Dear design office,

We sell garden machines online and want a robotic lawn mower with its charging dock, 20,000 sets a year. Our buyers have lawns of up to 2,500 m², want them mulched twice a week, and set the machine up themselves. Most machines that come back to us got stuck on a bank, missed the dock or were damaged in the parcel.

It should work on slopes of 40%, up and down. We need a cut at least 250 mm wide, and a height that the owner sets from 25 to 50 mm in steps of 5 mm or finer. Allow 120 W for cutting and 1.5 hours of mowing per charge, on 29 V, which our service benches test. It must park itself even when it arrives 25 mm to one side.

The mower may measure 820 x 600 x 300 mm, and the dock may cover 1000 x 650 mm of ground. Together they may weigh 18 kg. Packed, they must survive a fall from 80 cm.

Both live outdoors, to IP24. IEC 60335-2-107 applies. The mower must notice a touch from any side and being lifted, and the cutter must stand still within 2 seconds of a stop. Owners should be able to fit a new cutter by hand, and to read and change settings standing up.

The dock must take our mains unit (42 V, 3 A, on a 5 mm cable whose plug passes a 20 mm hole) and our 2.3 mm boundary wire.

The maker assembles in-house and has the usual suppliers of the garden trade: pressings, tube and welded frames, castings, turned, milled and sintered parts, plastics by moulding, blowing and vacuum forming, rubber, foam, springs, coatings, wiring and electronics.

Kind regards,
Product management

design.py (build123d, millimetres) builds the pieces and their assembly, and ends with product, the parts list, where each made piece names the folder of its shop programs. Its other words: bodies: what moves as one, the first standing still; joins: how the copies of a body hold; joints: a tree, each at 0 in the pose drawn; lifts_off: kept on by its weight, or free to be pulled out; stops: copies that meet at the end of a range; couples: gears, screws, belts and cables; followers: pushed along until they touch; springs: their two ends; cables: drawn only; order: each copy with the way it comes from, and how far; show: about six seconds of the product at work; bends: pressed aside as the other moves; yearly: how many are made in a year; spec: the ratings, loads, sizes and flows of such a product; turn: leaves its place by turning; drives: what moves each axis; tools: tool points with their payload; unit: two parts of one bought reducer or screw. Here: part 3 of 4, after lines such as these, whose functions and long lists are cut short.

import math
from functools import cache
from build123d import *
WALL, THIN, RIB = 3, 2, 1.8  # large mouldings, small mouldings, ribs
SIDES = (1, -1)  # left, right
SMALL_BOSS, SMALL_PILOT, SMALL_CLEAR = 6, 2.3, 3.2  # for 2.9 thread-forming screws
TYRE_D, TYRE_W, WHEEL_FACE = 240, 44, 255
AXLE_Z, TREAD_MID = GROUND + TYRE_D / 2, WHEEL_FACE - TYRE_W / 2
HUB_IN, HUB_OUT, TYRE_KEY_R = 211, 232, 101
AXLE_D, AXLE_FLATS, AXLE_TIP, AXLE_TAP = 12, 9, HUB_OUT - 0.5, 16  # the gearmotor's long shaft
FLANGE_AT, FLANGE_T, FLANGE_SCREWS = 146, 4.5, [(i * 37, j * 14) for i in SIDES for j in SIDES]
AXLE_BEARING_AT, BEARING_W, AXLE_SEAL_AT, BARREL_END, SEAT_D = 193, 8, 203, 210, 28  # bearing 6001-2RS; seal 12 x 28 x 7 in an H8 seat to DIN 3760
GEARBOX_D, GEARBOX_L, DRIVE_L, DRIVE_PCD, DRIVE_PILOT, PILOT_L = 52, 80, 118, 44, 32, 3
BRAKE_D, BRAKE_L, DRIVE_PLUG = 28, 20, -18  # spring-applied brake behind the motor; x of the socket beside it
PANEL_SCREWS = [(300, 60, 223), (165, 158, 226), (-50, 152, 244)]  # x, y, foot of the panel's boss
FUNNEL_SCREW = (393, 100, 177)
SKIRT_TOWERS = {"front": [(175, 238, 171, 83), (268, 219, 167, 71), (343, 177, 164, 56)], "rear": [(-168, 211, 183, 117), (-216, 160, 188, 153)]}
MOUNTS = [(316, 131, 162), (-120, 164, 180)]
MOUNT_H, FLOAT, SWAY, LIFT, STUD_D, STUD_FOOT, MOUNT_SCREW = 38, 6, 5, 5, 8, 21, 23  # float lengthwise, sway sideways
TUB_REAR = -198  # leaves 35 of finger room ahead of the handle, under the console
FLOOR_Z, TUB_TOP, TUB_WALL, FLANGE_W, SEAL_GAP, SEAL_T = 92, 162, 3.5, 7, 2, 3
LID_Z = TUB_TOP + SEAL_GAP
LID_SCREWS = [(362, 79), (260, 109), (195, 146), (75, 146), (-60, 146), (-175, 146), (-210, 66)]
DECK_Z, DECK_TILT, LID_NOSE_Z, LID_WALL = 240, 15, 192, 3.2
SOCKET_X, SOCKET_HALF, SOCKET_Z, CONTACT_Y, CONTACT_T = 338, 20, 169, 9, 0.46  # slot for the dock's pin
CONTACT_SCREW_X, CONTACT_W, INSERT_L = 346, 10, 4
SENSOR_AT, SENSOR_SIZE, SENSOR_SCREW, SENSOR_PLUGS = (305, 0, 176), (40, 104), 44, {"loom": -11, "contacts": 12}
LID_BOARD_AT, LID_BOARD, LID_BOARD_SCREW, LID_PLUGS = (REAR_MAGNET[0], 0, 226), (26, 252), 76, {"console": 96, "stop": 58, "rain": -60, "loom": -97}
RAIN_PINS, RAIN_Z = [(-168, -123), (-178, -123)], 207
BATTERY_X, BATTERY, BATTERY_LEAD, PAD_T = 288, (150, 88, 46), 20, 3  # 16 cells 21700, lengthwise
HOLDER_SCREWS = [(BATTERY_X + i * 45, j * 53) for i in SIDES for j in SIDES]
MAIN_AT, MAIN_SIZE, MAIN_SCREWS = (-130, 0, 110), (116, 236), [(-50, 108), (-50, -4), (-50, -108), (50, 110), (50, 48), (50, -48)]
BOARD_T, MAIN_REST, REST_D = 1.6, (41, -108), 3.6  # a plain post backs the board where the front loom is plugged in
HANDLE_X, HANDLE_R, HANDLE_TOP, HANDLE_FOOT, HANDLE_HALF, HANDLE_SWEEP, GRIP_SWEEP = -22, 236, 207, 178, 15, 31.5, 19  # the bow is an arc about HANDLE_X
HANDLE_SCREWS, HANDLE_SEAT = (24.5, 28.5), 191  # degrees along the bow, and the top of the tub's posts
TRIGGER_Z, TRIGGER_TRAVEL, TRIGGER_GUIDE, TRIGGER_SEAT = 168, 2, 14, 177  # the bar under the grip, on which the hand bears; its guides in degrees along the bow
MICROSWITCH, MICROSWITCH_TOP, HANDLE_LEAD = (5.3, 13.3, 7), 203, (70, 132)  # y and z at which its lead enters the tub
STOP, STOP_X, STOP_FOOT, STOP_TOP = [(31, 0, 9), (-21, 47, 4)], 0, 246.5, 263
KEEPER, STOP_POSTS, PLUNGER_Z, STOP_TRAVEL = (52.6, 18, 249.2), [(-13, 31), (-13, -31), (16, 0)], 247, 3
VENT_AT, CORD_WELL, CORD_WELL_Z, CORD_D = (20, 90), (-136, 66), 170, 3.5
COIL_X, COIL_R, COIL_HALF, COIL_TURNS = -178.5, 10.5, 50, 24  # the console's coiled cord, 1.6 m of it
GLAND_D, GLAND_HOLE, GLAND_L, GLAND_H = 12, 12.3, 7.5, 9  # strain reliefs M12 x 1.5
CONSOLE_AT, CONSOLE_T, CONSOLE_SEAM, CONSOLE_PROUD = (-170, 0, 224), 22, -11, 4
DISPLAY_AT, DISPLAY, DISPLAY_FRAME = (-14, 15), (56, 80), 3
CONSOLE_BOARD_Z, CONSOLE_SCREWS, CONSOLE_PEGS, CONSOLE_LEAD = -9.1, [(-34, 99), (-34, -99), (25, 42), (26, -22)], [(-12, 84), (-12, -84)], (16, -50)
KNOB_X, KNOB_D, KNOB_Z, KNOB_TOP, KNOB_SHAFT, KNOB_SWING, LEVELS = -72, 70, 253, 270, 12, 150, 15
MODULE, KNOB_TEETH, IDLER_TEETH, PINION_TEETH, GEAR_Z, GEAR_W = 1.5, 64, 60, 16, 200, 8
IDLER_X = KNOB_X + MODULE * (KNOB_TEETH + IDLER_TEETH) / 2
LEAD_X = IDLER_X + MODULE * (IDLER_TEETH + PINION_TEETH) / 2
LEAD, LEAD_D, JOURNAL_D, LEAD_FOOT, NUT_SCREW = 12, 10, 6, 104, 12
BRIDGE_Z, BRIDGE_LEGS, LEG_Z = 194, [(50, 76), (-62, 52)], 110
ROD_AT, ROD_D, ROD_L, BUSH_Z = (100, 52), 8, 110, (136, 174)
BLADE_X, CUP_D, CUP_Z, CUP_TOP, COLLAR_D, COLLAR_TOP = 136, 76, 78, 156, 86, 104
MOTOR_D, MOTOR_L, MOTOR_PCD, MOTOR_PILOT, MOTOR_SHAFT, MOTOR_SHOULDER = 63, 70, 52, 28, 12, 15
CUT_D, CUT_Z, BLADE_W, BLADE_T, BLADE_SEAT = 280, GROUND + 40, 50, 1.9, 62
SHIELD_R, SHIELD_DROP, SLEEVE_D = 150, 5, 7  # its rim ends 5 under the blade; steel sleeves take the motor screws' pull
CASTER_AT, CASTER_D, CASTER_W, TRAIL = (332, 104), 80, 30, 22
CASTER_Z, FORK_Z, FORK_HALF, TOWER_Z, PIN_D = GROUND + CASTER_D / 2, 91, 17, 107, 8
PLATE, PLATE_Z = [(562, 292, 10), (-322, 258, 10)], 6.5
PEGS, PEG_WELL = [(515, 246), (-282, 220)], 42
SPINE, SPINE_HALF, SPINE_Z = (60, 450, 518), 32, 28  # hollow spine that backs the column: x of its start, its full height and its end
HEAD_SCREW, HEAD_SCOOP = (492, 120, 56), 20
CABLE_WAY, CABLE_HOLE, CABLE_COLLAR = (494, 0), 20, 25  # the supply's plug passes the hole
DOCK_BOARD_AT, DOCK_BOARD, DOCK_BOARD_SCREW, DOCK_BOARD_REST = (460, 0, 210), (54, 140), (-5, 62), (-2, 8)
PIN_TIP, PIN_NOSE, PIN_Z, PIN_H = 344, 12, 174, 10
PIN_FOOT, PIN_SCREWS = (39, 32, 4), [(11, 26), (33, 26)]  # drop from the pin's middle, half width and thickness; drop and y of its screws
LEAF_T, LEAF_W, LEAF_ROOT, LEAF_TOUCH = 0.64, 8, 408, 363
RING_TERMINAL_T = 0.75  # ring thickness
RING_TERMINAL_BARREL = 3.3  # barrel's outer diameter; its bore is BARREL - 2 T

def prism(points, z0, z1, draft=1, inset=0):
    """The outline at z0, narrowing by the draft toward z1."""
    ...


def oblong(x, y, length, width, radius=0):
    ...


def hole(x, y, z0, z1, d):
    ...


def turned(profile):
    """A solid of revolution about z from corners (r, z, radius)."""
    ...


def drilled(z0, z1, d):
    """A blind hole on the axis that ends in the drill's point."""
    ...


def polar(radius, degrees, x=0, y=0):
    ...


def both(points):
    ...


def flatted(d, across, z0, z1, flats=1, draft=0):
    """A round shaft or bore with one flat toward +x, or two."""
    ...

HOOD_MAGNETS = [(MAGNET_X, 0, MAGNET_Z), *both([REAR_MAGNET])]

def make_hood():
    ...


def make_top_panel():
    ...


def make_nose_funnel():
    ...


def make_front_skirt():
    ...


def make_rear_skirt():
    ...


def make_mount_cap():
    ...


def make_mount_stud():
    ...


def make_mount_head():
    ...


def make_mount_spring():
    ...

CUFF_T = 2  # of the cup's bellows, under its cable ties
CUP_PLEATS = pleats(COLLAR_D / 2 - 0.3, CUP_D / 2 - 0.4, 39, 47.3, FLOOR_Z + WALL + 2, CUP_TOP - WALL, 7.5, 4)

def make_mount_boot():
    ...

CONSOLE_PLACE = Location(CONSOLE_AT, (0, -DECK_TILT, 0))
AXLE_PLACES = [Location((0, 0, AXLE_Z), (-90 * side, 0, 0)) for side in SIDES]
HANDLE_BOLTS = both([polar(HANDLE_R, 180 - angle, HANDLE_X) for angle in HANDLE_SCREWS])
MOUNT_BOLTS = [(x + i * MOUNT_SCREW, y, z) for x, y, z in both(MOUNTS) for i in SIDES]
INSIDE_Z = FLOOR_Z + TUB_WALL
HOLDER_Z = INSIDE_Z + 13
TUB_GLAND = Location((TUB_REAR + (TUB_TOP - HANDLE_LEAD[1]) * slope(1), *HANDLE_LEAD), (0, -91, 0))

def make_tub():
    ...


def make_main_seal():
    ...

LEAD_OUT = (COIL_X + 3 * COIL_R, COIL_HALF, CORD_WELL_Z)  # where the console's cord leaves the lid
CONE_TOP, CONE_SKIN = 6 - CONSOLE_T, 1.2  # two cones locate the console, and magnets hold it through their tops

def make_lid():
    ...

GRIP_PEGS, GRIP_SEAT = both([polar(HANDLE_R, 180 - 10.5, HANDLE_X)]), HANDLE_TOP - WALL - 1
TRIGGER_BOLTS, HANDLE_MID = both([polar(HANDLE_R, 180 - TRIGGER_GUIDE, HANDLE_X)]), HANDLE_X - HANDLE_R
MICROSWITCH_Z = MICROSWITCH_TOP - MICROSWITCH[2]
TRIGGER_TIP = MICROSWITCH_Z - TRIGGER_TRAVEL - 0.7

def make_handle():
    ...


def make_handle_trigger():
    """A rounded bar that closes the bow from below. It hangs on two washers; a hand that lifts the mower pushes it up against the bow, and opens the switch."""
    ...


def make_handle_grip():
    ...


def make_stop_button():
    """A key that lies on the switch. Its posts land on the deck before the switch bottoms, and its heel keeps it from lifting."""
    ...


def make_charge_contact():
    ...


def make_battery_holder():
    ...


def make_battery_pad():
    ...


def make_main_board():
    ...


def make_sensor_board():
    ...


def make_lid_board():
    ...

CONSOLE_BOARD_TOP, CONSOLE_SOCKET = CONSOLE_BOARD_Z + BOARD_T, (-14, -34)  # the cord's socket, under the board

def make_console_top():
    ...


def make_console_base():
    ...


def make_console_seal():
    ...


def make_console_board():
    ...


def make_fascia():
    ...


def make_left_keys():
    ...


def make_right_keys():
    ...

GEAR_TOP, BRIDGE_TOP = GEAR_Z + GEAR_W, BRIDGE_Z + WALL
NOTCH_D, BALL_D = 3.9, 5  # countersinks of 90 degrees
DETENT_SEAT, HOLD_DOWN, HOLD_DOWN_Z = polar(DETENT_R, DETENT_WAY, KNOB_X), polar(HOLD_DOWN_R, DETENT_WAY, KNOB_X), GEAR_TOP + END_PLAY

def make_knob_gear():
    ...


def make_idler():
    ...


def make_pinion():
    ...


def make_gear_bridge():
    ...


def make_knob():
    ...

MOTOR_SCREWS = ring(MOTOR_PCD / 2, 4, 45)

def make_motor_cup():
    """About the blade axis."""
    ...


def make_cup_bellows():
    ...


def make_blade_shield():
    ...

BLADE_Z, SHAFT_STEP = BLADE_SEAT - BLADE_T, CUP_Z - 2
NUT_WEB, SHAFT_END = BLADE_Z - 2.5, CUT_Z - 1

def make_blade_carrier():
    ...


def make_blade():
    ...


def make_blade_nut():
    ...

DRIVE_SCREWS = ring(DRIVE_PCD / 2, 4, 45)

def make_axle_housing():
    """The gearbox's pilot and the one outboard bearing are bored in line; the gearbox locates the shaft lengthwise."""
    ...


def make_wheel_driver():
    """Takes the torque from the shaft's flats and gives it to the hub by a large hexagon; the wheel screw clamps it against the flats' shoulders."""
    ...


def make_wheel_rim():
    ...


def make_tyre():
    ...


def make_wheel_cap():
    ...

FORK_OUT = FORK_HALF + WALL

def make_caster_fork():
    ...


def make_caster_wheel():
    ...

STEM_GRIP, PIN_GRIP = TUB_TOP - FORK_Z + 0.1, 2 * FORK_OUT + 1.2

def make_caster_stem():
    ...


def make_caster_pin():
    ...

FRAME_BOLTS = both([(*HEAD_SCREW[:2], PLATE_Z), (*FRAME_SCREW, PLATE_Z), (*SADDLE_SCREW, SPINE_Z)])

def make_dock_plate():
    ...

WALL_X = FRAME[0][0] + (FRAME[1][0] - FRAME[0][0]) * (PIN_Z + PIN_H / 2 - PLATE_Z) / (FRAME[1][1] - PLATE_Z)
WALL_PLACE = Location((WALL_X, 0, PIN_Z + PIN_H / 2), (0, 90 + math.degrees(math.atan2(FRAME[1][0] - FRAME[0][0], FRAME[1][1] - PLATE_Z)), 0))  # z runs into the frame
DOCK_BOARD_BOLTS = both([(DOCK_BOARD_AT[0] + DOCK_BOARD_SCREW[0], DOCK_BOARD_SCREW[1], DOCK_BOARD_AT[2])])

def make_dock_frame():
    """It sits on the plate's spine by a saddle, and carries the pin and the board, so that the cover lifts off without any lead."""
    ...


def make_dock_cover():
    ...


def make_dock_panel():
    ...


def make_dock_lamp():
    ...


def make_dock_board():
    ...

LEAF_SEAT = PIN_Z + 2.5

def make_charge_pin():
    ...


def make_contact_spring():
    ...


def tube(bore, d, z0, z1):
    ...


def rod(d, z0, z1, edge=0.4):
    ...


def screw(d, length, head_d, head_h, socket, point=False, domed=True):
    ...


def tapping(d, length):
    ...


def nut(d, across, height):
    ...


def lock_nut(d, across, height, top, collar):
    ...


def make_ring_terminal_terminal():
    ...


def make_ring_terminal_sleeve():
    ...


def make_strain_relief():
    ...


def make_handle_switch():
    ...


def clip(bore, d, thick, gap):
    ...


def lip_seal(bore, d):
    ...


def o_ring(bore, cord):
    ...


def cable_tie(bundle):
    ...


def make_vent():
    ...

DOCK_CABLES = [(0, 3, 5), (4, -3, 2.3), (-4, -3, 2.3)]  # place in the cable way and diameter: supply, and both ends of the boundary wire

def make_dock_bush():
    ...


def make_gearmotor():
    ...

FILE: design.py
def make_gearmotor_shaft():
    with BuildPart() as shaft:
        add(rod(AXLE_D, FLANGE_AT - 12, AXLE_TIP, 0.5))
        add([prism(oblong(side * (AXLE_FLATS / 2 + 2), 0, 4, AXLE_D), HUB_IN, AXLE_TIP, 0) for side in SIDES], mode=Mode.SUBTRACT)
        add([hole(0, 0, AXLE_TIP, AXLE_TIP - AXLE_TAP, 6), drilled(AXLE_TIP, AXLE_TIP - AXLE_TAP - 3, 5)], mode=Mode.SUBTRACT)  # M6
    return shaft.part


MOTOR_Z = CUP_Z + WALL


def make_blade_motor():
    with BuildPart() as motor:
        add([rod(MOTOR_D, MOTOR_Z, MOTOR_Z + MOTOR_L, 1), hole(0, 0, MOTOR_Z, MOTOR_Z - 2.5, MOTOR_PILOT), prism(oblong(14, 0, 9, 22, 1), MOTOR_Z + MOTOR_L, MOTOR_Z + MOTOR_L + 6, 0)])
        add([hole(x, y, MOTOR_Z, MOTOR_Z + 11, 4) for x, y in MOTOR_SCREWS] + [hole(0, 0, MOTOR_Z - 2.5, MOTOR_Z + 50, MOTOR_SHOULDER + 0.1)], mode=Mode.SUBTRACT)
    return motor.part


def make_blade_motor_shaft():
    with BuildPart() as shaft:
        add([hole(0, 0, MOTOR_Z + 50, SHAFT_STEP, MOTOR_SHOULDER), flatted(MOTOR_SHAFT, 10, BLADE_SEAT + 1, SHAFT_STEP, 2), hole(0, 0, BLADE_SEAT + 1, SHAFT_END, 8)])
    return shaft.part


def make_lead_screw():
    with BuildPart() as spindle:
        add([hole(0, 0, LEAD_FOOT - 8, GEAR_Z, JOURNAL_D), hole(0, 0, LEAD_FOOT, BRIDGE_Z - 0.5, LEAD_D), flatted(JOURNAL_D, 5, GEAR_Z, GEAR_TOP), hole(0, 0, GEAR_TOP, GEAR_TOP + 4, 4)])
    return spindle.part


def make_lead_nut():
    with BuildPart() as part:
        add([hole(0, 0, CUP_TOP - 16, CUP_TOP, 16), prism(oblong(0, 0, 18, 2 * NUT_SCREW + 8, 8), CUP_TOP, CUP_TOP + 4, 0)])
        add([hole(0, 0, CUP_TOP - 16, CUP_TOP + 4, LEAD_D + 0.1), *(hole(0, side * NUT_SCREW, CUP_TOP, CUP_TOP + 4, SMALL_CLEAR) for side in SIDES)], mode=Mode.SUBTRACT)
    return part.part


def make_plunger_body():
    with BuildPart() as body:
        add([hole(0, 0, GEAR_Z - 8.1, GEAR_Z - 1.1, 6), hole(0, 0, GEAR_Z - 1.1, GEAR_Z - 0.3, 6.6)])
        add([hole(0, 0, GEAR_Z - 7.3, GEAR_Z - 0.5, BALL_D + 0.1), hole(0, 0, GEAR_Z - 0.5, GEAR_Z, BALL_D - 0.2)], mode=Mode.SUBTRACT)
    return body.part


def make_plunger_ball():
    with BuildPart() as ball:
        Sphere(BALL_D / 2)
    return ball.part


def make_stop_switch():
    with BuildPart() as body:
        add([rod(19, DECK_Z, DECK_Z + 3), hole(0, 0, DECK_Z, DECK_Z - 20, 16)])
        add([prism(oblong(0, y, 2.8, 0.5), DECK_Z - 20, DECK_Z - 25, 0) for y in (-5, -1.7, 1.7, 5)])
        add(hole(0, 0, DECK_Z + 3, DECK_Z - 5 - STOP_TRAVEL, 12.1), mode=Mode.SUBTRACT)
    return body.part


def make_stop_plunger():
    with BuildPart() as stem:
        add(rod(12, DECK_Z - 5, PLUNGER_Z))
    return stem.part


def make_battery():
    with BuildPart() as pack:
        Box(*BATTERY, align=(Align.CENTER, Align.CENTER, Align.MIN))
        fillet(pack.edges(), 5)
    return pack.part


def make_display():
    with BuildPart() as module:
        add(prism(oblong(*DISPLAY_AT, DISPLAY[0] + 2 * DISPLAY_FRAME, DISPLAY[1] + 2 * DISPLAY_FRAME), CONSOLE_BOARD_TOP, -THIN, 0))
        add(prism(oblong(*DISPLAY_AT, DISPLAY[0] + 3, DISPLAY[1] + 3, 1), -THIN, 0, 0))
    return module.part


def make_ground_peg():
    with BuildPart() as spike:
        add(turned([(0, 0), (5, 0), (5, WALL), (11, WALL), (11, WALL + 3, 2), (0, WALL + 5)]))
    return spike.part


UNDER = Rot(180, 0, 0)  # a screw driven from below
CASTERS = [Pos(x, y, 0) for x, y in both([CASTER_AT])]
CASTER_PINS = [at * Location((-TRAIL, FORK_OUT + 0.55, CASTER_Z), (90, 0, 0)) for at in CASTERS]
SEATS = [Pos(*seat) for seat in both(MOUNTS)]
CONTACTS = [Pos(CONTACT_SCREW_X, side * CONTACT_Y, SOCKET_Z) for side in SIDES]
GLANDS = [(Pos(*LEAD_OUT), LID_WALL), (CONSOLE_PLACE * Pos(*CONSOLE_LEAD, -CONSOLE_T) * UNDER, THIN), (TUB_GLAND, TUB_WALL)]  # place and wall: lid, console, tub
BLADE_AXIS = Pos(BLADE_X, 0, 0)
DETENT_AT = (*DETENT_SEAT, GEAR_Z + NOTCH_D / 2 - BALL_D / math.sqrt(2) - 0.01)

if __name__ == "__main__":
    screw_4x13, screw_4x16, screw_3x9, screw_3x13 = tapping(4.2, 13), tapping(4.2, 16), tapping(2.9, 9.5), tapping(2.9, 13)
    cap_5x12, pan_4x12, pan_3x10, button_6x16 = screw(5, 12, 8.5, 5, 4, domed=False), screw(4, 12, 8, 3.1, 2.5), screw(3, 10, 5.6, 2.4, 2), screw(6, 16, 10.5, 3.3, 4)
    inner_6001, outer_6001, inner_608, outer_608 = tube(12, 17.1, 0, 8), tube(17.7, 28, 0, 8), tube(8, 12.5, 0, 7), tube(13, 22, 0, 7)
    rim, tyre, wheel_cap, housing, driver = make_wheel_rim(), make_tyre(), make_wheel_cap(), make_axle_housing(), make_wheel_driver()
    gearmotor, gearmotor_shaft, fork, caster_wheel = make_gearmotor(), make_gearmotor_shaft(), make_caster_fork(), make_caster_wheel()
    circlip_8, mount_cap, mount_boot = clip(7.6, 11.6, 0.8, 1.6), make_mount_cap(), make_mount_boot()
    large_washer, push_on, strain_relief, nut_12 = tube(6.4, 18, 0, 1.6), tube(3.9, 11.5, 0, 0.3), make_strain_relief(), nut(12, 15, 4)
    pan_4x16, washer_4, washer_5 = screw(4, 16, 8, 3.1, 2.5), tube(4.3, 9, 0, 0.8), tube(5.3, 10, 0, 1)
    assembly = Compound(children=[
        make_dock_plate(),  # Dock plate-1
        *[Pos(x, y, 0) * make_ground_peg() for x, y in both(PEGS)],  # Ground peg
        Pos(*CABLE_WAY, SPINE_Z - WALL) * make_dock_bush(),  # Cable bush-1
        make_dock_frame(),  # Dock frame-1
        make_dock_cover(),  # Dock cover-1
        make_dock_panel(),  # Dock panel-1
        make_dock_lamp(),  # Dock lamp lens-1
        Pos(*DOCK_BOARD_AT) * make_dock_board(),  # Dock board-1
        make_charge_pin(),  # Charging pin-1
        *[Pos(Y=side * CONTACT_Y) * make_contact_spring() for side in SIDES],  # Contact spring
        *[Pos(x, y, z - WALL) * UNDER * screw_4x16 for x, y, z in FRAME_BOLTS],  # Dock foot screw
        *[Pos(x, y, z + WALL) * screw_4x16 for x, y, z in both([HEAD_SCREW])],  # Dock cover screw
        *[Pos(x, y, z + BOARD_T) * screw_3x9 for x, y, z in DOCK_BOARD_BOLTS],  # Dock board screw
        *[WALL_PLACE * Pos(drop, y, -PIN_FOOT[2]) * UNDER * pan_4x16 for drop, y in both(PIN_SCREWS)],  # Pin screw
        *[WALL_PLACE * Pos(drop, y, WALL) * washer_4 for drop, y in both(PIN_SCREWS)],  # Pin washer
        *[WALL_PLACE * Pos(drop, y, WALL + 0.8) * lock_nut(4, 7, 3.2, 5, 6.6) for drop, y in both(PIN_SCREWS)],  # Pin nut
        *[Pos(LEAF_ROOT, side * CONTACT_Y, LEAF_SEAT - LEAF_T) * UNDER * tapping(2.9, 6.5) for side in SIDES],  # Spring screw

        make_tub(),  # Tub-1
        Pos(Z=TUB_TOP - (SEAL_T - SEAL_GAP) / 2) * make_main_seal(),  # Main seal-1
        make_lid(),  # Lid-1
        *[Pos(x, y, LID_Z + WALL) * screw_4x16 for x, y in both(LID_SCREWS)],  # Lid screw
        make_handle(),  # Handle-1
        make_handle_grip(),  # Handle grip-1
        *[Pos(x, y, HANDLE_SEAT - WALL) * UNDER * screw_4x13 for x, y in HANDLE_BOLTS],  # Handle screw
        *[Pos(x, y, GRIP_SEAT) * UNDER * push_on for x, y in GRIP_PEGS],  # Grip washer
        make_handle_trigger(),  # Handle trigger-1
        *[Pos(x, y, TRIGGER_SEAT) * UNDER * washer_5 for x, y in TRIGGER_BOLTS],  # Trigger washer
        *[Pos(x, y, TRIGGER_SEAT - 1) * UNDER * screw_4x13 for x, y in TRIGGER_BOLTS],  # Trigger screw
        make_handle_switch(),  # Handle switch-1
        Pos(X=HANDLE_MID) * rod(2, TRIGGER_TIP, MICROSWITCH_Z + 3, 0.3),  # Handle switch plunger-1
        Pos(BATTERY_X, 0, INSIDE_Z - 0.5) * make_battery_pad(),  # Battery pad-1
        Pos(BATTERY_X, 0, INSIDE_Z + PAD_T) * make_battery(),  # Battery-1
        make_battery_holder(),  # Battery holder-1
        *[Pos(x, y, HOLDER_Z + WALL) * screw_4x13 for x, y in HOLDER_SCREWS],  # Holder screw
        Pos(*MAIN_AT) * make_main_board(),  # Main board-1
        *[Pos(*MAIN_AT) * Pos(x, y, BOARD_T) * screw_3x9 for x, y in MAIN_SCREWS],  # Main board screw
        Pos(*SENSOR_AT) * Pos(Z=BOARD_T) * UNDER * make_sensor_board(),  # Sensor board-1
        *[Pos(*SENSOR_AT) * Pos(Y=side * SENSOR_SCREW) * UNDER * screw_3x9 for side in SIDES],  # Sensor board screw
        Pos(*LID_BOARD_AT) * Pos(Z=BOARD_T) * UNDER * make_lid_board(),  # Lid board-1
        *[Pos(*LID_BOARD_AT) * Pos(Y=side * LID_BOARD_SCREW) * UNDER * screw_3x9 for side in SIDES],  # Lid board screw
        *[at * make_charge_contact() for at in CONTACTS],  # Charging contact
        *[at * tube(3, 4, -INSERT_L, 0) for at in CONTACTS],  # Contact insert
        *[at * Pos(Z=CONTACT_T) * pan_3x10 for at in CONTACTS],  # Contact screw
        *[at * Pos(Z=-INSERT_L) * UNDER * make_ring_terminal_terminal() for at in CONTACTS],  # Contact terminal
        *[at * Pos(Z=-INSERT_L) * UNDER * make_ring_terminal_sleeve() for at in CONTACTS],  # Terminal sleeve
        *[at * Pos(Z=-INSERT_L - RING_TERMINAL_T) * UNDER * tube(3.1, 6.2, 0, 0.8) for at in CONTACTS],  # Contact washer
        *[at * Pos(Z=-INSERT_L - RING_TERMINAL_T - 0.8) * UNDER * nut(3, 5.5, 2.4) for at in CONTACTS],  # Contact nut

        *[at * strain_relief for at, _ in GLANDS],  # Cable seal
        *[at * Pos(Z=-wall) * UNDER * nut_12 for at, wall in GLANDS],  # Cable nut
        *[CONSOLE_PLACE * Pos(x, y, CONE_TOP - CONE_SKIN - 5) * rod(10, 0, 5, 0.2) for x, y in CONSOLE_PEGS],  # Lid magnet
        Pos(*VENT_AT, DECK_Z) * make_vent(),  # Vent-1
        Pos(*VENT_AT, DECK_Z - LID_WALL) * UNDER * nut_12,  # Vent nut-1
        *[Pos(x, y, RAIN_Z - 4) * rod(3, 0, 18, 0.3) for x, y in RAIN_PINS],  # Rain electrode
        Pos(X=STOP_X) * make_stop_switch(),  # Stop switch-1
        Pos(X=STOP_X) * make_stop_plunger(),  # Stop switch plunger-1
        Pos(STOP_X, 0, DECK_Z - LID_WALL) * UNDER * nut(16, 19, 3),  # Stop switch nut-1
        make_stop_button(),  # Stop button-1
        *[Pos(*at) * large_washer for at in both([KEEPER])],  # Keeper washer
        *[Pos(x, y, z + 1.6) * screw_4x13 for x, y, z in both([KEEPER])],  # Keeper screw

        CONSOLE_PLACE * make_console_top(),  # Console top-1
        CONSOLE_PLACE * make_console_base(),  # Console base-1
        CONSOLE_PLACE * Pos(Z=CONSOLE_SEAM - 1.25) * make_console_seal(),  # Console seal-1
        *[CONSOLE_PLACE * Pos(x, y, CONE_TOP + 0.3 + CONE_SKIN) * rod(10, 0, 3, 0.2) for x, y in CONSOLE_PEGS],  # Console magnet
        CONSOLE_PLACE * Pos(Z=CONSOLE_BOARD_Z) * make_console_board(),  # Console board-1
        CONSOLE_PLACE * make_display(),  # Display-1
        CONSOLE_PLACE * make_fascia(),  # Console fascia-1
        CONSOLE_PLACE * make_left_keys(),  # Left keys-1
        CONSOLE_PLACE * make_right_keys(),  # Right keys-1
        *[CONSOLE_PLACE * Pos(x, y, CONSOLE_BOARD_Z - THIN) * UNDER * screw_3x9 for x, y in CONSOLE_SCREWS],  # Console screw

        make_gear_bridge(),  # Gear bridge-1
        *[Pos(x, y, LEG_Z + WALL) * screw_4x16 for x, y in both(BRIDGE_LEGS)],  # Bridge screw
        Pos(*DETENT_AT[:2]) * make_plunger_body(),  # Detent-1
        Pos(*DETENT_AT) * make_plunger_ball(),  # Detent ball-1
        Pos(X=KNOB_X) * make_knob(),  # Height knob-1
        Pos(X=KNOB_X) * make_knob_gear(),  # Knob gear-1
        Pos(*HOLD_DOWN, HOLD_DOWN_Z) * large_washer,  # Hold-down washer-1
        Pos(*HOLD_DOWN, HOLD_DOWN_Z + 1.6) * screw_4x13,  # Hold-down screw-1
        Pos(KNOB_X, 0, KNOB_Z - 8) * lip_seal(KNOB_SHAFT, 22),  # Knob seal-1
        Pos(X=IDLER_X) * make_idler(),  # Idler gear-1
        Pos(IDLER_X, 0, GEAR_TOP + 2.3) * washer_5,  # Idler washer-1
        Pos(IDLER_X, 0, GEAR_TOP + 3.3) * screw_4x13,  # Idler screw-1
        Pos(X=LEAD_X) * make_pinion(),  # Pinion-1
        Pos(LEAD_X, 0, GEAR_TOP) * push_on,  # Pinion washer-1
        Pos(X=LEAD_X) * make_lead_screw(),  # Lead screw-1
        Pos(X=LEAD_X) * make_lead_nut(),  # Lead nut-1
        *[Pos(LEAD_X, side * NUT_SCREW, CUP_TOP + 4) * screw_3x13 for side in SIDES],  # Lead nut screw
        *[Pos(x, y, INSIDE_Z) * rod(ROD_D, 0, ROD_L, 0.6) for x, y in both([ROD_AT])],  # Guide rod
        BLADE_AXIS * make_motor_cup(),  # Motor cup-1
        BLADE_AXIS * make_cup_bellows(),  # Cup bellows-1
        BLADE_AXIS * Pos(Z=CUP_PLEATS[0][1] + 1) * cable_tie(2 * (CUP_PLEATS[0][0] + CUFF_T) - 0.4),  # Bellows tie-1
        BLADE_AXIS * Pos(Z=CUP_PLEATS[-1][1] - 4.8) * cable_tie(2 * (CUP_PLEATS[-1][0] + CUFF_T) - 0.4),  # Cup tie-1
        BLADE_AXIS * Pos(Z=MOTOR_Z + 2) * o_ring(62, 4),  # Motor seal-1
        BLADE_AXIS * make_blade_motor(),  # Blade motor-1
        BLADE_AXIS * make_blade_motor_shaft(),  # Blade motor shaft-1
        BLADE_AXIS * make_blade_shield(),  # Blade shield-1
        *[BLADE_AXIS * Pos(x, y, CUP_Z - WALL) * tube(4.3, SLEEVE_D, 0, 2 * WALL) for x, y in MOTOR_SCREWS],  # Motor sleeve
        *[BLADE_AXIS * Pos(x, y, CUP_Z - WALL) * UNDER * washer_4 for x, y in MOTOR_SCREWS],  # Motor washer
        *[BLADE_AXIS * Pos(x, y, CUP_Z - WALL - 0.8) * UNDER * pan_4x16 for x, y in MOTOR_SCREWS],  # Blade motor screw
        BLADE_AXIS * make_blade_carrier(),  # Blade carrier-1
        BLADE_AXIS * make_blade(),  # Blade-1
        BLADE_AXIS * make_blade_nut(),  # Blade nut-1
        BLADE_AXIS * Pos(Z=NUT_WEB) * UNDER * lock_nut(8, 13, 6.8, 9.2, 12.2),  # Lock nut-1

        *[at * housing for at in AXLE_PLACES],  # Axle housing
        *[at * Pos(Z=FLANGE_AT + 0.75) * o_ring(54, 2) for at in AXLE_PLACES],  # Housing seal
        *[at * Pos(x, y, FLANGE_AT + FLANGE_T) * screw_4x16 for at in AXLE_PLACES for x, y in FLANGE_SCREWS],  # Housing screw
        *[at * gearmotor for at in AXLE_PLACES],  # Gearmotor
        *[at * gearmotor_shaft for at in AXLE_PLACES],  # Gearmotor shaft
        *[at * Pos(x, y, FLANGE_AT + FLANGE_T) * tube(5.7, 9, 0, 1) for at in AXLE_PLACES for x, y in DRIVE_SCREWS],  # Sealing washer
        *[at * Pos(x, y, FLANGE_AT + FLANGE_T + 1) * cap_5x12 for at in AXLE_PLACES for x, y in DRIVE_SCREWS],  # Gearmotor screw
        *[at * Pos(Z=AXLE_BEARING_AT) * inner_6001 for at in AXLE_PLACES],  # Axle bearing inner
        *[at * Pos(Z=AXLE_BEARING_AT) * outer_6001 for at in AXLE_PLACES],  # Axle bearing outer
        *[at * Pos(Z=AXLE_SEAL_AT) * lip_seal(AXLE_D, SEAT_D + 0.3) for at in AXLE_PLACES],  # Axle seal
        *[at * rim for at in AXLE_PLACES],  # Wheel rim
        *[at * driver for at in AXLE_PLACES],  # Wheel driver
        *[at * tyre for at in AXLE_PLACES],  # Tyre
        *[at * Pos(Z=HUB_OUT) * tube(6.6, 22, 0, 2) for at in AXLE_PLACES],  # Wheel washer
        *[at * Pos(Z=HUB_OUT + 2) * button_6x16 for at in AXLE_PLACES],  # Wheel screw
        *[at * wheel_cap for at in AXLE_PLACES],  # Wheel cap

        *[at * fork for at in CASTERS],  # Caster fork
        *[at * Pos(Z=FORK_Z) * make_caster_stem() for at in CASTERS],  # Caster stem
        *[at * Pos(Z=z) * inner_608 for at in CASTERS for z in (TOWER_Z, TUB_TOP - 7)],  # Caster bearing inner
        *[at * Pos(Z=z) * outer_608 for at in CASTERS for z in (TOWER_Z, TUB_TOP - 7)],  # Caster bearing outer
        *[at * Pos(Z=FORK_Z + STEM_GRIP + 0.05) * circlip_8 for at in CASTERS],  # Stem clip
        *[at * Location((-TRAIL, 0, CASTER_Z), (90, 0, 0)) * caster_wheel for at in CASTERS],  # Caster wheel
        *[at * make_caster_pin() for at in CASTER_PINS],  # Caster pin
        *[at * Pos(Z=PIN_GRIP + 0.05) * circlip_8 for at in CASTER_PINS],  # Pin clip

        *[at * mount_cap for at in SEATS],  # Mount cap
        *[Pos(x, y, z + WALL) * screw_4x13 for x, y, z in MOUNT_BOLTS],  # Mount screw
        *[at * make_mount_stud() for at in SEATS],  # Mount stud
        *[at * Pos(Z=WALL) * make_mount_spring() for at in SEATS],  # Mount spring
        *[at * mount_boot for at in SEATS],  # Mount boot
        *[at * make_mount_head() for at in SEATS],  # Mount head
        make_hood(),  # Hood-1
        *[at * Pos(Z=MOUNT_H + WALL) * pan_4x12 for at in SEATS],  # Hood screw
        *[Pos(*at) * rod(10, 0, 5, 0.2) for at in HOOD_MAGNETS],  # Hood magnet
        make_top_panel(),  # Top panel-1
        *[Pos(x, y, z - WALL) * UNDER * screw_4x13 for x, y, z in both(PANEL_SCREWS)],  # Panel screw
        make_nose_funnel(),  # Nose funnel-1
        *[Pos(x, y, z - 2.5) * UNDER * screw_3x9 for x, y, z in both([FUNNEL_SCREW])],  # Funnel screw
        make_front_skirt(),  # Front skirt-1
        make_rear_skirt(),  # Rear skirt-1
        *[Pos(x, y, top - WALL) * UNDER * screw_4x16 for towers in SKIRT_TOWERS.values() for x, y, top, _ in both(towers)],  # Skirt screw
    ])


def made(name, material, finish, **more):
    return {name: {"folder": name.lower().replace(" ", "_"), "material": material, "finish": finish, **more}}


def bought(names, what, **more):
    return {name: {"bought": what, **more} for name in names.split(", ")}


def thread(male, d, pitch, start, end):
    return {"male": male, "d": d, "pitch": pitch, "from": list(start), "to": list(end)}


def copies(names, *numbers):
    """The copies of each piece named: those of the numbers given, or the first."""
    return [f"{name}-{k}" for name in names.split(", ") for k in numbers or (1,)]


def each(names, count):
    return copies(names, *range(1, count + 1))


def put(what, way=None, travel=30, **more):
    return {"put": what, **({"from": list(way), "travel": travel} if way else {}), **more}


def group(name, *steps):
    return {"group": name, "steps": list(steps)}


def hinge(name, on, at, axis, **more):
    return {"name": name, "type": "hinge", "on": on, "moves": name, "at": list(at), "axis": list(axis), **more}


def slide(name, on, moves, at, axis, reach, **more):
    return {"name": name, "type": "slide", "on": on, "moves": moves, "at": list(at), "axis": list(axis), "range": list(reach), **more}


def cable(d, colour, *way):
    return {"d": d, "finish": f"{colour} rubber", "through": [[body, list(at), list(heading)] for body, at, heading in way]}


UP, DOWN, AHEAD, BACK, LEFT, RIGHT = (0, 0, 1), (0, 0, -1), (1, 0, 0), (-1, 0, 0), (0, 1, 0), (0, -1, 0)
FACING = tuple(Plane(CONSOLE_PLACE).z_dir)
BEHIND = tuple(-v for v in FACING)
HANDS = [(1, "left", LEFT, RIGHT), (2, "right", RIGHT, LEFT)]  # copy number, name, outward, inward
ORANGE, PALE, BLACK, DARK = "#f26a0f plastic", "#dcdedd plastic", "#1b1c1e plastic", "#33363c plastic"
GEARMOTOR = "planetary gear motor 52 mm, three stages 130:1, 24 V DC, 25 W, 32 rpm, 6 N m, Hall encoder, spring-applied brake 0.05 N m 24 V 3 W on the motor shaft, stainless shaft 12 x 85 with two flats and an M6 end"
RING_TERMINAL = "crimp ring terminal M3, red, 0.5-1.5 mm2"
BLADE_MOTOR = "brushless motor 63 mm, 29 V, 120 W, 3150 rpm, 0.36 N m, Hall sensors, sealed ball bearings and shaft seal"
LEAD_SET = "lead screw 10 x 12 stainless with machined ends and flange nut"
BEARING_6001, BEARING_608 = "sealed ball bearing 6001-2RS, 12 x 28 x 8", "sealed ball bearing 608-2RS, 8 x 22 x 7"
DETENT = "press-fit ball plunger 6 mm, heavy spring, 14 to 25 N"  # holds the knob against the mowing unit's weight and its bellows
SWITCH = "sealed push-button switch 16 mm, IP67, two normally closed contacts 2 A, spring return 5 N"
HANDLE_SWITCH = "sealed microswitch 13.3 x 5.3 x 7, IP67, normally closed 2 A, pin plunger, spring return 0.8 N, with lead"
MAIN_TOP, PLUG_X = MAIN_AT[2] + BOARD_T, MAIN_AT[0] + 49
PLUGS = {"blade": 94, "hall": 77, "thermistor": 58, "battery": 32, "left": 8, "right": -14, "lid": -72, "front": -102}  # y of the sockets along the main board's front edge
DOCK_PLUG_X, DOCK_PLUGS = DOCK_BOARD_AT[0] + 18, {"supply": -34, "pin": -16, "loop": 18}  # along the dock board's front edge, facing forward
HANDLE_PLUG = (-174, HANDLE_LEAD[0])


def to_main(plug):
    """The last bend of a lead, down into its socket on the main board."""
    return ("chassis", (PLUG_X + 17, PLUGS[plug], MAIN_TOP + 24), BACK), ("chassis", (PLUG_X, PLUGS[plug], MAIN_TOP), DOWN)


def to_lid(plug, shift=0):
    return "chassis", (LID_BOARD_AT[0], LID_PLUGS[plug] + shift, LID_BOARD_AT[2]), UP


def to_dock(plug, reach, shift=0):
    """The last bend of a lead, over the dock board's front edge and into its socket."""
    y, z = DOCK_PLUGS[plug] + shift, DOCK_BOARD_AT[2] + BOARD_T
    return ("dock", (DOCK_PLUG_X + 12 + reach, y, z + 4 - reach), UP), ("dock", (DOCK_PLUG_X + 12, y, z + 4), BACK), ("dock", (DOCK_PLUG_X, y, z + 2), BACK)


def coil():
    """The console's cord in its well, by quarter turns from the top at the left to the bottom at the right."""
    quarters, centre = 4 * COIL_TURNS + 2, CORD_WELL_Z + COIL_R + CORD_D / 2 + 0.2
    pitch = 2 * COIL_HALF / quarters
    turns = [(k, math.sin(k * math.pi / 2), math.cos(k * math.pi / 2)) for k in range(quarters + 1)]
    return [("chassis", (COIL_X - COIL_R * s, COIL_HALF - k * pitch, centre + COIL_R * c), (-c, -2 * pitch / (math.pi * COIL_R), -s)) for k, s, c in turns]


def in_console(x, y, z):
    return tuple((CONSOLE_PLACE * Pos(x, y, z)).position)


def in_handle(degrees, z, radius=HANDLE_R - 10):
    x, y = polar(radius, 180 - degrees, HANDLE_X)
    return "chassis", (x, y, z), (y / radius, (HANDLE_X - x) / radius, 0)


TRIP = 150


def rolled(wheels, casters):
    """Both drive wheels at an angle, and the caster wheels as far on as the drive wheels have turned in all."""
    return {**{f"{hand} wheel": wheels for _, hand, *_ in HANDS}, **{f"{hand} caster wheel": casters * TYRE_D / CASTER_D for _, hand, *_ in HANDS}}


def drive_steps(n, hand, out, inward):
    four = range(4 * n - 3, 4 * n + 1)
    return [group(f"{hand} drive", put(copies("Axle housing", n)), put(copies("Axle bearing inner, Axle bearing outer", n), inward, 60), put(copies("Housing seal", n), inward, 10),
                  put(copies("Gearmotor, Gearmotor shaft", n), inward, 95), put(copies("Axle seal", n), out, 40), put(copies("Sealing washer", *four), out, 90), put(copies("Gearmotor screw", *four), out, 100)),
            put([f"@{hand} drive"], out, 140), put(copies("Housing screw", *four), out, 60)]


def wheel_steps(n, hand, out, inward):
    return [group(f"{hand} wheel", put(copies("Wheel rim", n)), put(copies("Tyre", n), out, 50), put(copies("Wheel driver", n), inward, 25)), put([f"@{hand} wheel"], out, 30),
            put(copies("Wheel washer", n), out), put(copies("Wheel screw", n), out, 45), put(copies("Wheel cap", n), out),
            put(copies("Caster bearing inner, Caster bearing outer", 2 * n - 1), DOWN, 25), put(copies("Caster bearing inner, Caster bearing outer", 2 * n), UP, 40),
            group(f"{hand} caster", put(copies("Caster fork", n)), put(copies("Caster stem", n), DOWN, 130), put(copies("Caster wheel", n), DOWN, 60), put(copies("Caster pin", n), LEFT, 50), put(copies("Pin clip", n), RIGHT, 10)),
            put([f"@{hand} caster"], DOWN, 80), put(copies("Stem clip", n), UP, 10)]


# Electrics
# 42 V, 3 A: sealed mains unit, which stands apart and is not drawn > supply cable > charger on the dock board, which regulates by itself to 3 A and then 33.3 V.
# Charger > pin leads > contact springs > charging contacts > sensor board > front loom > charge switch and diode on the main board > battery.
# The dock's voltage closes that switch, so a flat pack is charged too, and wakes the mower, which otherwise sleeps on 0.25 mA. The left contact is plus.
# The pack's thermistor > thermistor lead, two cores > main board, whose controller opens the switch at a hot or cold pack.
# Both ends of the boundary wire run under the dock plate and up to lever clamps; a bridge on the dock board pulses the wire.
# 29 V, 20 A peak: battery > battery lead, XT60 > blade fuse 20 A > stop relay 30 A > drive rail. 5 V 0.5 A and 3.3 V 0.2 A: converter and regulator ahead of the relay.
# Wheel motors, 1.1 A, 3.6 A peak: one DRV8871 each on the drive rail; motor, encoder and brake share an eight-way lead, 5 A a pin. Shorted windings brake them.
# Wheel brakes, 0.1 A each: a transistor holds them open from the drive rail while the mower drives; without current their springs close them.
# Blade motor, 5.1 A, 12.8 A peak: three half bridges on the drive rail; two pins of 9 A a phase. Its phase lead and its Hall lead run side by side, with slack for the lift.
# Stop: one contact of the stop switch lies in the relay's coil circuit. The other, in series with the handle switch, clears a latch that holds the relay and enables the blade bridges.
# The relay then takes all three motors off the battery and brakes the wheels by a resistor; three transistors short the blade motor's windings, and the blade stands within 2 s. All stays off until the console's OK key has the controller set the latch anew.
# Stop switch, rain electrodes, console cord (3.3 V, serial line) and the two Hall sensors under the hood's tail: lid board > lid loom, whose loop lets the lid be laid beside the tub.
# Boundary coils and the Hall sensors under the hood's nose: sensor board > front loom. Tilt sensor and clock crystal: on the main board. Handle switch: handle lead.
CABLES = [
    cable(5, "red", ("chassis", (BATTERY_X - BATTERY[0] / 2, BATTERY_LEAD, 126), BACK), ("chassis", (194, 46, 126), LEFT), ("chassis", (145, 101, 134), BACK), ("chassis", (30, 102, 162), BACK),
          ("chassis", (-8, 72, 166), (-0.4, -1, 0)), ("chassis", (-36, 35, 156), (-1, -0.3, -0.6)), *to_main("battery")),
    cable(2, "white", ("chassis", (BATTERY_X - BATTERY[0] / 2, BATTERY_LEAD, 121), BACK), ("chassis", (194, 46, 121), LEFT), ("chassis", (145, 101, 129), BACK), ("chassis", (30, 102, 157), BACK),
          ("chassis", (-8, 96, 159), (-1, -0.4, 0)), ("chassis", (-64, 68, 140), (-1, -0.4, -0.5)), to_main("thermistor")[1]),
    *(cable(4, "grey", ("chassis", (DRIVE_PLUG, side * (FLANGE_AT - DRIVE_L - 4), AXLE_Z), (0, -side, 0)), ("chassis", (-30, side * 7, AXLE_Z + 3), (-1, 0, 0.1)), *to_main(hand)) for side, hand in zip(SIDES, ("left", "right"))),
    cable(5.5, "black", ("mowing unit", (BLADE_X + 14, 0, MOTOR_Z + MOTOR_L + 6), UP), ("mowing unit", (BLADE_X + 36, 20, CUP_TOP + 27), (1, 1, 0)), ("chassis", (200, 80, 160), (0, 1, -0.4)),
          ("chassis", (150, 114, 150), BACK), ("chassis", (0, 112, 162), BACK), *to_main("blade")),
    cable(3, "grey", ("mowing unit", (BLADE_X + 14, 7, MOTOR_Z + MOTOR_L + 6), UP), ("mowing unit", (BLADE_X + 32, 25, CUP_TOP + 27), (1, 1, 0)), ("chassis", (194, 80, 160), (0, 1, -0.4)),
          ("chassis", (150, 108, 150), BACK), ("chassis", (0, 106, 166), BACK), *to_main("hall")),
    cable(5, "grey", ("chassis", (SENSOR_AT[0] + SENSOR_PLUGS["loom"], 0, SENSOR_AT[2]), DOWN), ("chassis", (262, -35, 155), (-1, -1, 0)), ("chassis", (190, -108, 122), (-1, -0.3, -0.3)),
          ("chassis", (110, -116, 112), BACK), ("chassis", (55, -116, 138), (-1, 0, 1.2)), ("chassis", (0, -114, 162), BACK), *to_main("front")),
    *(cable(2, colour, ("chassis", (CONTACT_SCREW_X + 9, side * CONTACT_Y, SOCKET_Z - INSERT_L - RING_TERMINAL_BARREL / 2), AHEAD), ("chassis", (CONTACT_SCREW_X + 15, side * CONTACT_Y, SOCKET_Z - INSERT_L - RING_TERMINAL_BARREL / 2), AHEAD), ("chassis", (CONTACT_SCREW_X + 15, side * CONTACT_Y, 152), BACK), ("chassis", (333, side * 5, 152), BACK),
            ("chassis", (SENSOR_AT[0] + SENSOR_PLUGS["contacts"], side * 2, SENSOR_AT[2]), UP)) for side, colour in zip(SIDES, ("red", "black"))),
    cable(5, "yellow", ("chassis", to_lid("loom")[1], DOWN), ("chassis", (-16, -104, 204), AHEAD), ("chassis", (150, -112, 204), AHEAD), ("chassis", (150, -100, 172), BACK), ("chassis", (30, -98, 172), BACK),
          ("chassis", (-28, -80, 162), (-1, 0.3, -0.7)), *to_main("lid")),
    cable(3, "yellow", ("chassis", (STOP_X, 5, DECK_Z - 23), LEFT), ("chassis", (-20, 46, 212), (-1, 0.8, 0)), to_lid("stop")),
    *(cable(1.5, "blue", ("chassis", (x, y, RAIN_Z - 4), DOWN), ("chassis", (x + 14, y, 190 - 3 * k), AHEAD), ("chassis", (-110, -100 + 3 * k, 196 - 3 * k), (1, 0.6, 0.2)), to_lid("rain", 2 * k - 1)) for k, (x, y) in enumerate(RAIN_PINS)),
    cable(2.5, "black", ("chassis", (HANDLE_MID, MICROSWITCH[1] / 2, MICROSWITCH_Z + 1.4), LEFT), in_handle(6.5, 181.5, HANDLE_R - 7), in_handle(12, 181.5), in_handle(18.5, 181.5),
          ("chassis", (-229, 80, 166), (0.3, -0.3, -1)), ("chassis", (TUB_REAR - GLAND_H, *HANDLE_LEAD), AHEAD), ("chassis", (TUB_REAR + GLAND_L + 2, *HANDLE_LEAD), AHEAD), ("chassis", (*HANDLE_PLUG, MAIN_TOP), DOWN)),
    # The console's cord comes ready-made, with its plugs and two moulded-on strain reliefs
    cable(CORD_D, "black", ("chassis", to_lid("console")[1], DOWN), ("chassis", (-95, 92, 176), (-1, -0.2, -0.8)), ("chassis", (-134, 64, 146), (-1, -1, 0)), ("chassis", (*LEAD_OUT[:2], CORD_WELL_Z - GLAND_L), UP),
          ("chassis", (*LEAD_OUT[:2], CORD_WELL_Z + GLAND_H), UP), *coil(), *(("console", in_console(*CONSOLE_LEAD, z - CONSOLE_T), FACING) for z in (-GLAND_H, GLAND_L))),
    cable(1, "black", ("console", in_console(*CONSOLE_LEAD, GLAND_L - CONSOLE_T), FACING),
          *(("console", in_console(x, y, CONSOLE_BOARD_Z - z), tuple(-v for v in Plane(CONSOLE_PLACE).x_dir)) for x, y, z in ((CONSOLE_LEAD[0] - 4, CONSOLE_LEAD[1], 2), (*CONSOLE_SOCKET, 1)))),
    cable(5, "black", ("dock", (PLATE[0][0], 2, 2.6), BACK), ("dock", (SPINE[2] - 2, 2, 2.6), BACK), *(("dock", (CABLE_WAY[0], DOCK_CABLES[0][1], z), UP) for z in (SPINE_Z - WALL, SPINE_Z + 8)), *to_dock("supply", 16)),
    *(cable(d, "green", *(("dock", (x, y, 1.3), way) for x in run), *(("dock", (CABLE_WAY[0] + dx, dy, z), UP) for z in (SPINE_Z - WALL, SPINE_Z + 8)), *to_dock("loop", 10, dx / 2))
      for (dx, dy, d), run, y, way in zip(DOCK_CABLES[1:], ((PLATE[0][0], SPINE[2] - 2), (PLATE[1][0], 465)), (-3, 0), (BACK, AHEAD))),
    *(cable(2, colour, ("dock", (LEAF_ROOT + 5, side * CONTACT_Y, LEAF_SEAT), AHEAD), ("dock", (WALL_X - 12, side * 1.2, PIN_Z + PIN_H / 2), AHEAD), ("dock", (WALL_X + 6, side * 1.2, PIN_Z + PIN_H / 2), AHEAD),
            *to_dock("pin", 9, side * 2)) for side, colour in zip(SIDES, ("red", "black"))),
]

product = {
    "name": "Robotic lawn mower with charging dock",
    "yearly": 20000,
    "pieces": {
        **made("Hood", "ASA", ORANGE), **made("Top panel", "ASA", PALE), **made("Front skirt", "PP", BLACK), **made("Rear skirt", "PP", BLACK), **made("Nose funnel", "PP", BLACK),
        **made("Mount cap", "acetal (POM)", BLACK), **made("Mount head", "PA6-GF30", BLACK), **made("Mount boot", "rubber EPDM", "black rubber"), **made("Mount spring", "stainless steel 304", "steel"),
        **made("Mount stud", "cold-heading steel C10C", "zinc steel"),
        **made("Tub", "PP-GF30", BLACK), **made("Lid", "ASA", PALE), **made("Main seal", "foam", "black foam"), **made("Handle", "PA6-GF30", BLACK), **made("Handle grip", "PP", BLACK),
        **made("Handle trigger", "PA6-GF30", BLACK), **made("Lid board", "FR4", "green"),
        **made("Stop button", "ASA", "#e2231a plastic"), **made("Battery holder", "PP-GF30", BLACK), **made("Battery pad", "foam", "dark grey foam"),
        **made("Main board", "FR4", "green"), **made("Sensor board", "FR4", "green"), **made("Console board", "FR4", "green"), **made("Dock board", "FR4", "green"),
        **made("Charging contact", "phosphor bronze", "nickel"), **made("Contact spring", "phosphor bronze", "nickel", flexible=True),
        **made("Console top", "ASA", PALE), **made("Console base", "ASA", PALE), **made("Console seal", "foam", "black foam"), **made("Console fascia", "PC", DARK), **made("Left keys", "silicone", "black rubber"), **made("Right keys", "silicone", "black rubber"),
        **made("Height knob", "PA6", BLACK), **made("Knob gear", "acetal (POM)", "white plastic"), **made("Idler gear", "PA6", BLACK), **made("Pinion", "acetal (POM)", "white plastic"),
        **made("Gear bridge", "PP-GF30", DARK), **made("Motor cup", "PA6-GF30", DARK), **made("Cup bellows", "rubber EPDM", "black rubber"), **made("Blade shield", "PP-GF30", BLACK),
        **made("Blade carrier", "aluminium A380", "aluminium"), **made("Blade", "alloy steel 42CrMo4", "blackened steel"), **made("Blade nut", "PA6-GF30", BLACK),
        **made("Axle housing", "PA6-GF30", BLACK), **made("Wheel driver", "sintered steel", "zinc steel"), **made("Wheel rim", "PP-GF30", BLACK), **made("Tyre", "TPE", "black rubber"), **made("Wheel cap", "ASA", PALE),
        **made("Caster fork", "PA6-GF30", BLACK), **made("Caster wheel", "PA6", BLACK), **made("Caster stem", "bolt steel 23MnB4", "zinc steel"), **made("Caster pin", "stainless steel 304", "steel"),
        **made("Dock plate", "PP", "#26272a plastic"), **made("Dock frame", "PP", BLACK), **made("Dock cover", "ASA", ORANGE), **made("Dock panel", "ASA", PALE), **made("Dock lamp lens", "PC", DARK),
        **made("Charging pin", "PA6-GF30", BLACK),
        **bought("Dock foot screw, Dock cover screw, Lid screw, Bridge screw, Housing screw, Skirt screw", "TAPPING 4.2x16"),
        **bought("Handle screw, Keeper screw, Holder screw, Hold-down screw, Idler screw, Mount screw, Panel screw, Trigger screw", "TAPPING 4.2x13"), **bought("Lead nut screw", "TAPPING 2.9x13"), **bought("Spring screw", "TAPPING 2.9x6.5"),
        **bought("Dock board screw, Main board screw, Sensor board screw, Lid board screw, Console screw, Funnel screw", "TAPPING 2.9x9.5"),
        **bought("Contact screw", "ISO7045 M3x10"), **bought("Contact nut", "ISO4032 M3"), **bought("Hood screw", "ISO7045 M4x12"), **bought("Gearmotor screw", "ISO4762 M5x12"),
        **bought("Blade motor screw, Pin screw", "ISO7045 M4x16"), **bought("Motor washer, Pin washer", "ISO7089 M4"), **bought("Pin nut", "ISO10511 M4"), **bought("Contact insert", "INSERT M3x4"),
        **bought("Contact terminal", RING_TERMINAL, material="copper, tinned", finish="tin", grams=0.42), **bought("Terminal sleeve", RING_TERMINAL, material="pvc", finish="red plastic", grams=0.08),
        **bought("Contact washer", "spring lock washer M3, DIN 127 B, 3.1 x 6.2 x 0.8", material="spring steel", finish="zinc steel", grams=0.1),
        **bought("Motor sleeve", "steel spacer sleeve 4.3 x 7 x 6", material="steel", finish="zinc steel", grams=1.1),
        **bought("Wheel screw", "ISO7380 M6x16"), **bought("Lock nut", "ISO7040 M8"), **bought("Idler washer, Trigger washer", "ISO7089 M5"),
        **bought("Keeper washer, Hold-down washer", "large washer ISO 7093 M6, 6.4 x 18 x 1.6", material="stainless steel 304", finish="steel", grams=2.8),
        **bought("Wheel washer", "extra large washer ISO 7094 M6, 6.6 x 22 x 2", material="stainless steel 304", finish="steel", grams=5.4),
        **bought("Axle bearing inner", BEARING_6001, material="bearing steel", finish="steel", grams=7), **bought("Axle bearing outer", BEARING_6001, material="bearing steel", finish="steel", grams=15),
        **bought("Caster bearing inner", BEARING_608, material="bearing steel", finish="steel", grams=4), **bought("Caster bearing outer", BEARING_608, material="bearing steel", finish="steel", grams=8),
        **bought("Grip washer, Pinion washer", "toothed push-on washer for a 4 mm shaft, 11.5 across", material="stainless spring steel", finish="steel", grams=0.2, flexible=True),
        **bought("Sealing washer", "bonded seal M5, 5.7 x 9 x 1, nitrile", material="stainless steel 304", finish="steel", grams=0.3),
        **bought("Bellows tie, Cup tie", "cable tie 4.8 x 370, nylon, 220 N", material="nylon", finish=BLACK, grams=2, flexible=True),
        **bought("Cable bush", "slit cable sealing insert 21.4 x 5 with holes for 5, 2.3 and 2.3, nbr", material="rubber", finish="black rubber", grams=1.9),
        **bought("Vent", "pressure equalising vent M12 x 1.5 with ePTFE membrane and O-ring, IP68", material="PA6", finish=BLACK, grams=2.5, threads=[thread(True, 12, 1.5, (0, 0, 0), (0, 0, -10))]),
        **bought("Vent nut, Cable nut", "lock nut M12 x 1.5", material="PA6", finish=BLACK, grams=0.5, threads=[thread(False, 12, 1.5, (0, 0, 0), (0, 0, 4))]),
        **bought("Stem clip, Pin clip", "shaft circlip DIN 471 8 x 0.8, groove 7.6 x 0.9", material="spring steel", finish="blackened spring steel", grams=0.3, flexible=True),
        **bought("Axle seal", "rotary shaft seal 12 x 28 x 7, type AS, nbr", material="rubber", finish="black rubber", grams=7),
        **bought("Knob seal", "rotary shaft seal 12 x 22 x 7, type AS, nbr", material="rubber", finish="black rubber", grams=4.1),
        **bought("Cable seal", "strain relief M12 x 1.5 with sealing lip, moulded onto its cord, IP67, 100 N", material="PA6", finish=BLACK, grams=1.8, threads=[thread(True, GLAND_D, 1.5, (0, 0, 0), (0, 0, -GLAND_L))]),
        **bought("Housing seal", "ORING 54x2"), **bought("Motor seal", "ORING 62x4"), **bought("Hood magnet, Lid magnet", "MAGNET 10x5"), **bought("Console magnet", "MAGNET 10x3"),
        **bought("Rain electrode", "ISO2338 3x18", material="stainless steel 304", finish="stainless steel"),
        **bought("Guide rod", "ground guide rod 8 h6 x 110", material="stainless steel 420", finish="steel", grams=43),
        **bought("Ground peg", "ground peg with domed head 22 across", material="aluminium", finish="aluminium", grams=4.5),
        **bought("Gearmotor", GEARMOTOR, material="steel and zinc", finish="grey zinc steel", grams=1250, threads=[thread(False, 5, 0.8, (x, y, FLANGE_AT), (x, y, FLANGE_AT - 10)) for x, y in DRIVE_SCREWS]),
        **bought("Gearmotor shaft", GEARMOTOR, material="stainless steel 420", finish="steel", grams=78, threads=[thread(False, 6, 1, (0, 0, AXLE_TIP), (0, 0, AXLE_TIP - AXLE_TAP))]),
        **bought("Blade motor", BLADE_MOTOR, material="aluminium, steel and copper", finish="aluminium", grams=860, threads=[thread(False, 4, 0.7, (x, y, MOTOR_Z), (x, y, MOTOR_Z + 11)) for x, y in MOTOR_SCREWS]),
        **bought("Blade motor shaft", BLADE_MOTOR, material="steel C45", finish="steel", grams=90, threads=[thread(True, 8, 1.25, (0, 0, BLADE_SEAT), (0, 0, SHAFT_END))]),
        **bought("Lead screw", LEAD_SET, material="stainless steel 304", finish="steel", grams=55), **bought("Lead nut", LEAD_SET, material="acetal (POM)", finish="yellow plastic", grams=5),
        **bought("Detent", DETENT, material="stainless steel 304", finish="steel", grams=0.7), **bought("Detent ball", DETENT, material="hardened steel", finish="steel", grams=0.5),
        **bought("Stop switch", SWITCH, material="pbt", finish=BLACK, grams=8, threads=[thread(True, 16, 1, (0, 0, DECK_Z), (0, 0, DECK_Z - 20))]),
        **bought("Stop switch plunger", SWITCH, material="acetal (POM)", finish="white plastic", grams=1.9),
        **bought("Stop switch nut", "panel nut M16 x 1", material="brass", finish="nickel", grams=3, threads=[thread(False, 16, 1, (0, 0, 0), (0, 0, 3))]),
        **bought("Handle switch", HANDLE_SWITCH, material="pbt", finish=BLACK, grams=0.8), **bought("Handle switch plunger", HANDLE_SWITCH, material="acetal (POM)", finish="white plastic", grams=0.03),
        **bought("Battery", "lithium-ion pack 8S2P 21700, 29 V, 10 Ah, 290 Wh, 20 A, with protection board and thermistor", material="cells in ABS", finish="blue plastic", grams=1350),
        **bought("Display", "graphic LCD module 160 x 104, 3.3 V, SPI, window 80 x 56", material="glass", finish="#9aa58c plastic", grams=45),
    },
    "bodies": {
        "dock": copies("Dock plate"),
        "chassis": [*copies("Tub, Main seal, Lid, Handle, Handle grip, Battery pad, Battery, Battery holder, Main board, Sensor board, Stop switch, Stop switch nut, Gear bridge, Detent, Knob seal, Vent, Vent nut, Idler washer, Idler screw, Cup bellows, Bellows tie"),
                    *copies("Lid board, Handle switch, Hold-down washer, Hold-down screw"), *copies("Cable seal, Cable nut", 1, 3), *each("Main board screw", len(MAIN_SCREWS)),
                    *each("Lid board screw, Contact insert, Contact terminal, Terminal sleeve, Contact washer, Trigger washer, Trigger screw, Axle bearing outer", 2),
                    *each("Sensor board screw, Charging contact, Contact screw, Contact nut, Rain electrode, Guide rod, Axle housing, Housing seal, Gearmotor, Axle seal, Grip washer, Lid magnet, Keeper washer, Keeper screw", 2),
                    *each("Handle screw, Holder screw, Bridge screw, Caster bearing outer, Mount cap, Mount spring, Mount boot", 4),
                    *each("Housing screw, Gearmotor screw, Sealing washer, Mount screw", 8), *each("Lid screw", 2 * len(LID_SCREWS))],
        "hood": [*copies("Hood, Top panel, Nose funnel, Front skirt, Rear skirt"), *each("Hood magnet", 3), *each("Funnel screw", 2), *each("Mount stud, Mount head, Hood screw", 4), *each("Panel screw", 6), *each("Skirt screw", 10)],
        "console": [*copies("Console top, Console base, Console seal, Console board, Display, Console fascia, Left keys, Right keys"), *copies("Cable seal, Cable nut", 2), *each("Console magnet", 2), *each("Console screw", 4)],
        "stop button": copies("Stop button"), "stop switch": copies("Stop switch plunger"), "handle trigger": copies("Handle trigger"), "handle switch": copies("Handle switch plunger"),
        "height knob": copies("Height knob, Knob gear"), "idler": copies("Idler gear"), "lead screw": copies("Pinion, Pinion washer, Lead screw"), "detent": copies("Detent ball"),
        "mowing unit": [*copies("Motor cup, Cup tie, Lead nut, Blade motor, Motor seal, Blade shield"), *each("Lead nut screw", 2), *each("Motor sleeve, Motor washer, Blade motor screw", 4)],
        "blade": copies("Blade motor shaft, Blade carrier, Blade, Blade nut, Lock nut"),
        **{f"{hand} wheel": copies("Gearmotor shaft, Axle bearing inner, Wheel driver, Wheel rim, Tyre, Wheel washer, Wheel screw, Wheel cap", n) for n, hand, *_ in HANDS},
        **{f"{hand} caster": [*copies("Caster fork, Caster stem, Stem clip, Caster pin, Pin clip", n), *copies("Caster bearing inner", 2 * n - 1, 2 * n)] for n, hand, *_ in HANDS},
        **{f"{hand} caster wheel": copies("Caster wheel", n) for n, hand, *_ in HANDS},
    },

    "joins": [
        *([*copies(pair), "press"] for pair in ("Height knob, Knob gear", "Pinion, Lead screw", "Pinion washer, Lead screw", "Detent, Gear bridge", "Knob seal, Lid", "Handle switch, Handle", "Lock nut, Blade nut",
                                                "Cup bellows, Tub", "Motor seal, Motor cup", "Cable bush, Dock plate")),
        *([*copies(pair), "glue"] for pair in ("Dock panel, Dock cover", "Dock lamp lens, Dock cover", "Console fascia, Console top", "Battery pad, Battery")),
        *([magnet, "Hood-1", "glue"] for magnet in each("Hood magnet", 3)), ["Display-1", "Console board-1", "solder"], ["Bellows tie-1", "Cup bellows-1", "clamp"],
        *([*copies(pair, n), join] for n in (1, 2) for pair, join in (("Tyre, Wheel rim", "overmould"), ("Wheel cap, Wheel rim", "snap"), ("Axle seal, Axle housing", "press"), ("Caster stem, Caster fork", "press"))),
        *([f"{name}-{n}", host, "press"] for n in (1, 2) for name, host in (("Grip washer", "Handle grip-1"), ("Guide rod", "Tub-1"), ("Contact insert", "Lid-1"))),
        *([f"{name}-{n}", host, "glue"] for n in (1, 2) for name, host in (("Lid magnet", "Lid-1"), ("Console magnet", "Console base-1"), ("Rain electrode", "Lid-1"))),  # the electrodes are potted, which seals them
        *([*copies(pair, n), "press"] for n in (1, 2) for pair in ("Axle bearing outer, Axle housing", "Axle bearing inner, Gearmotor shaft", "Wheel driver, Wheel rim")),
        *([sleeve, "Motor cup-1", "press"] for sleeve in each("Motor sleeve", 4)),
        *([f"Caster bearing inner-{n}", f"Caster stem-{(n + 1) // 2}", "press"] for n in range(1, 5)),  # a push fit between fork and circlip
        *([f"Caster bearing outer-{n}", "Tub-1", "press"] for n in range(1, 5)),
        *([*copies(pair, n), "press"] for n in range(1, 5) for pair in ("Mount head, Mount stud", "Mount boot, Mount cap")),
        # Thread lock
        *([*copies(pair, n), "glue"] for n in (1, 2) for pair in ("Wheel screw, Gearmotor shaft", "Contact screw, Contact insert")), *([f"Gearmotor screw-{n}", f"Gearmotor-{(n + 3) // 4}", "glue"] for n in range(1, 9)),
        *([f"Blade motor screw-{n}", "Blade motor-1", "glue"] for n in range(1, 5)), *([*copies("Hood screw, Mount stud", n), "glue"] for n in range(1, 5)),
        *([f"Ground peg-{n}", "Dock plate-1", "rests"] for n in range(1, 5)),  # driven into the soil
    ],
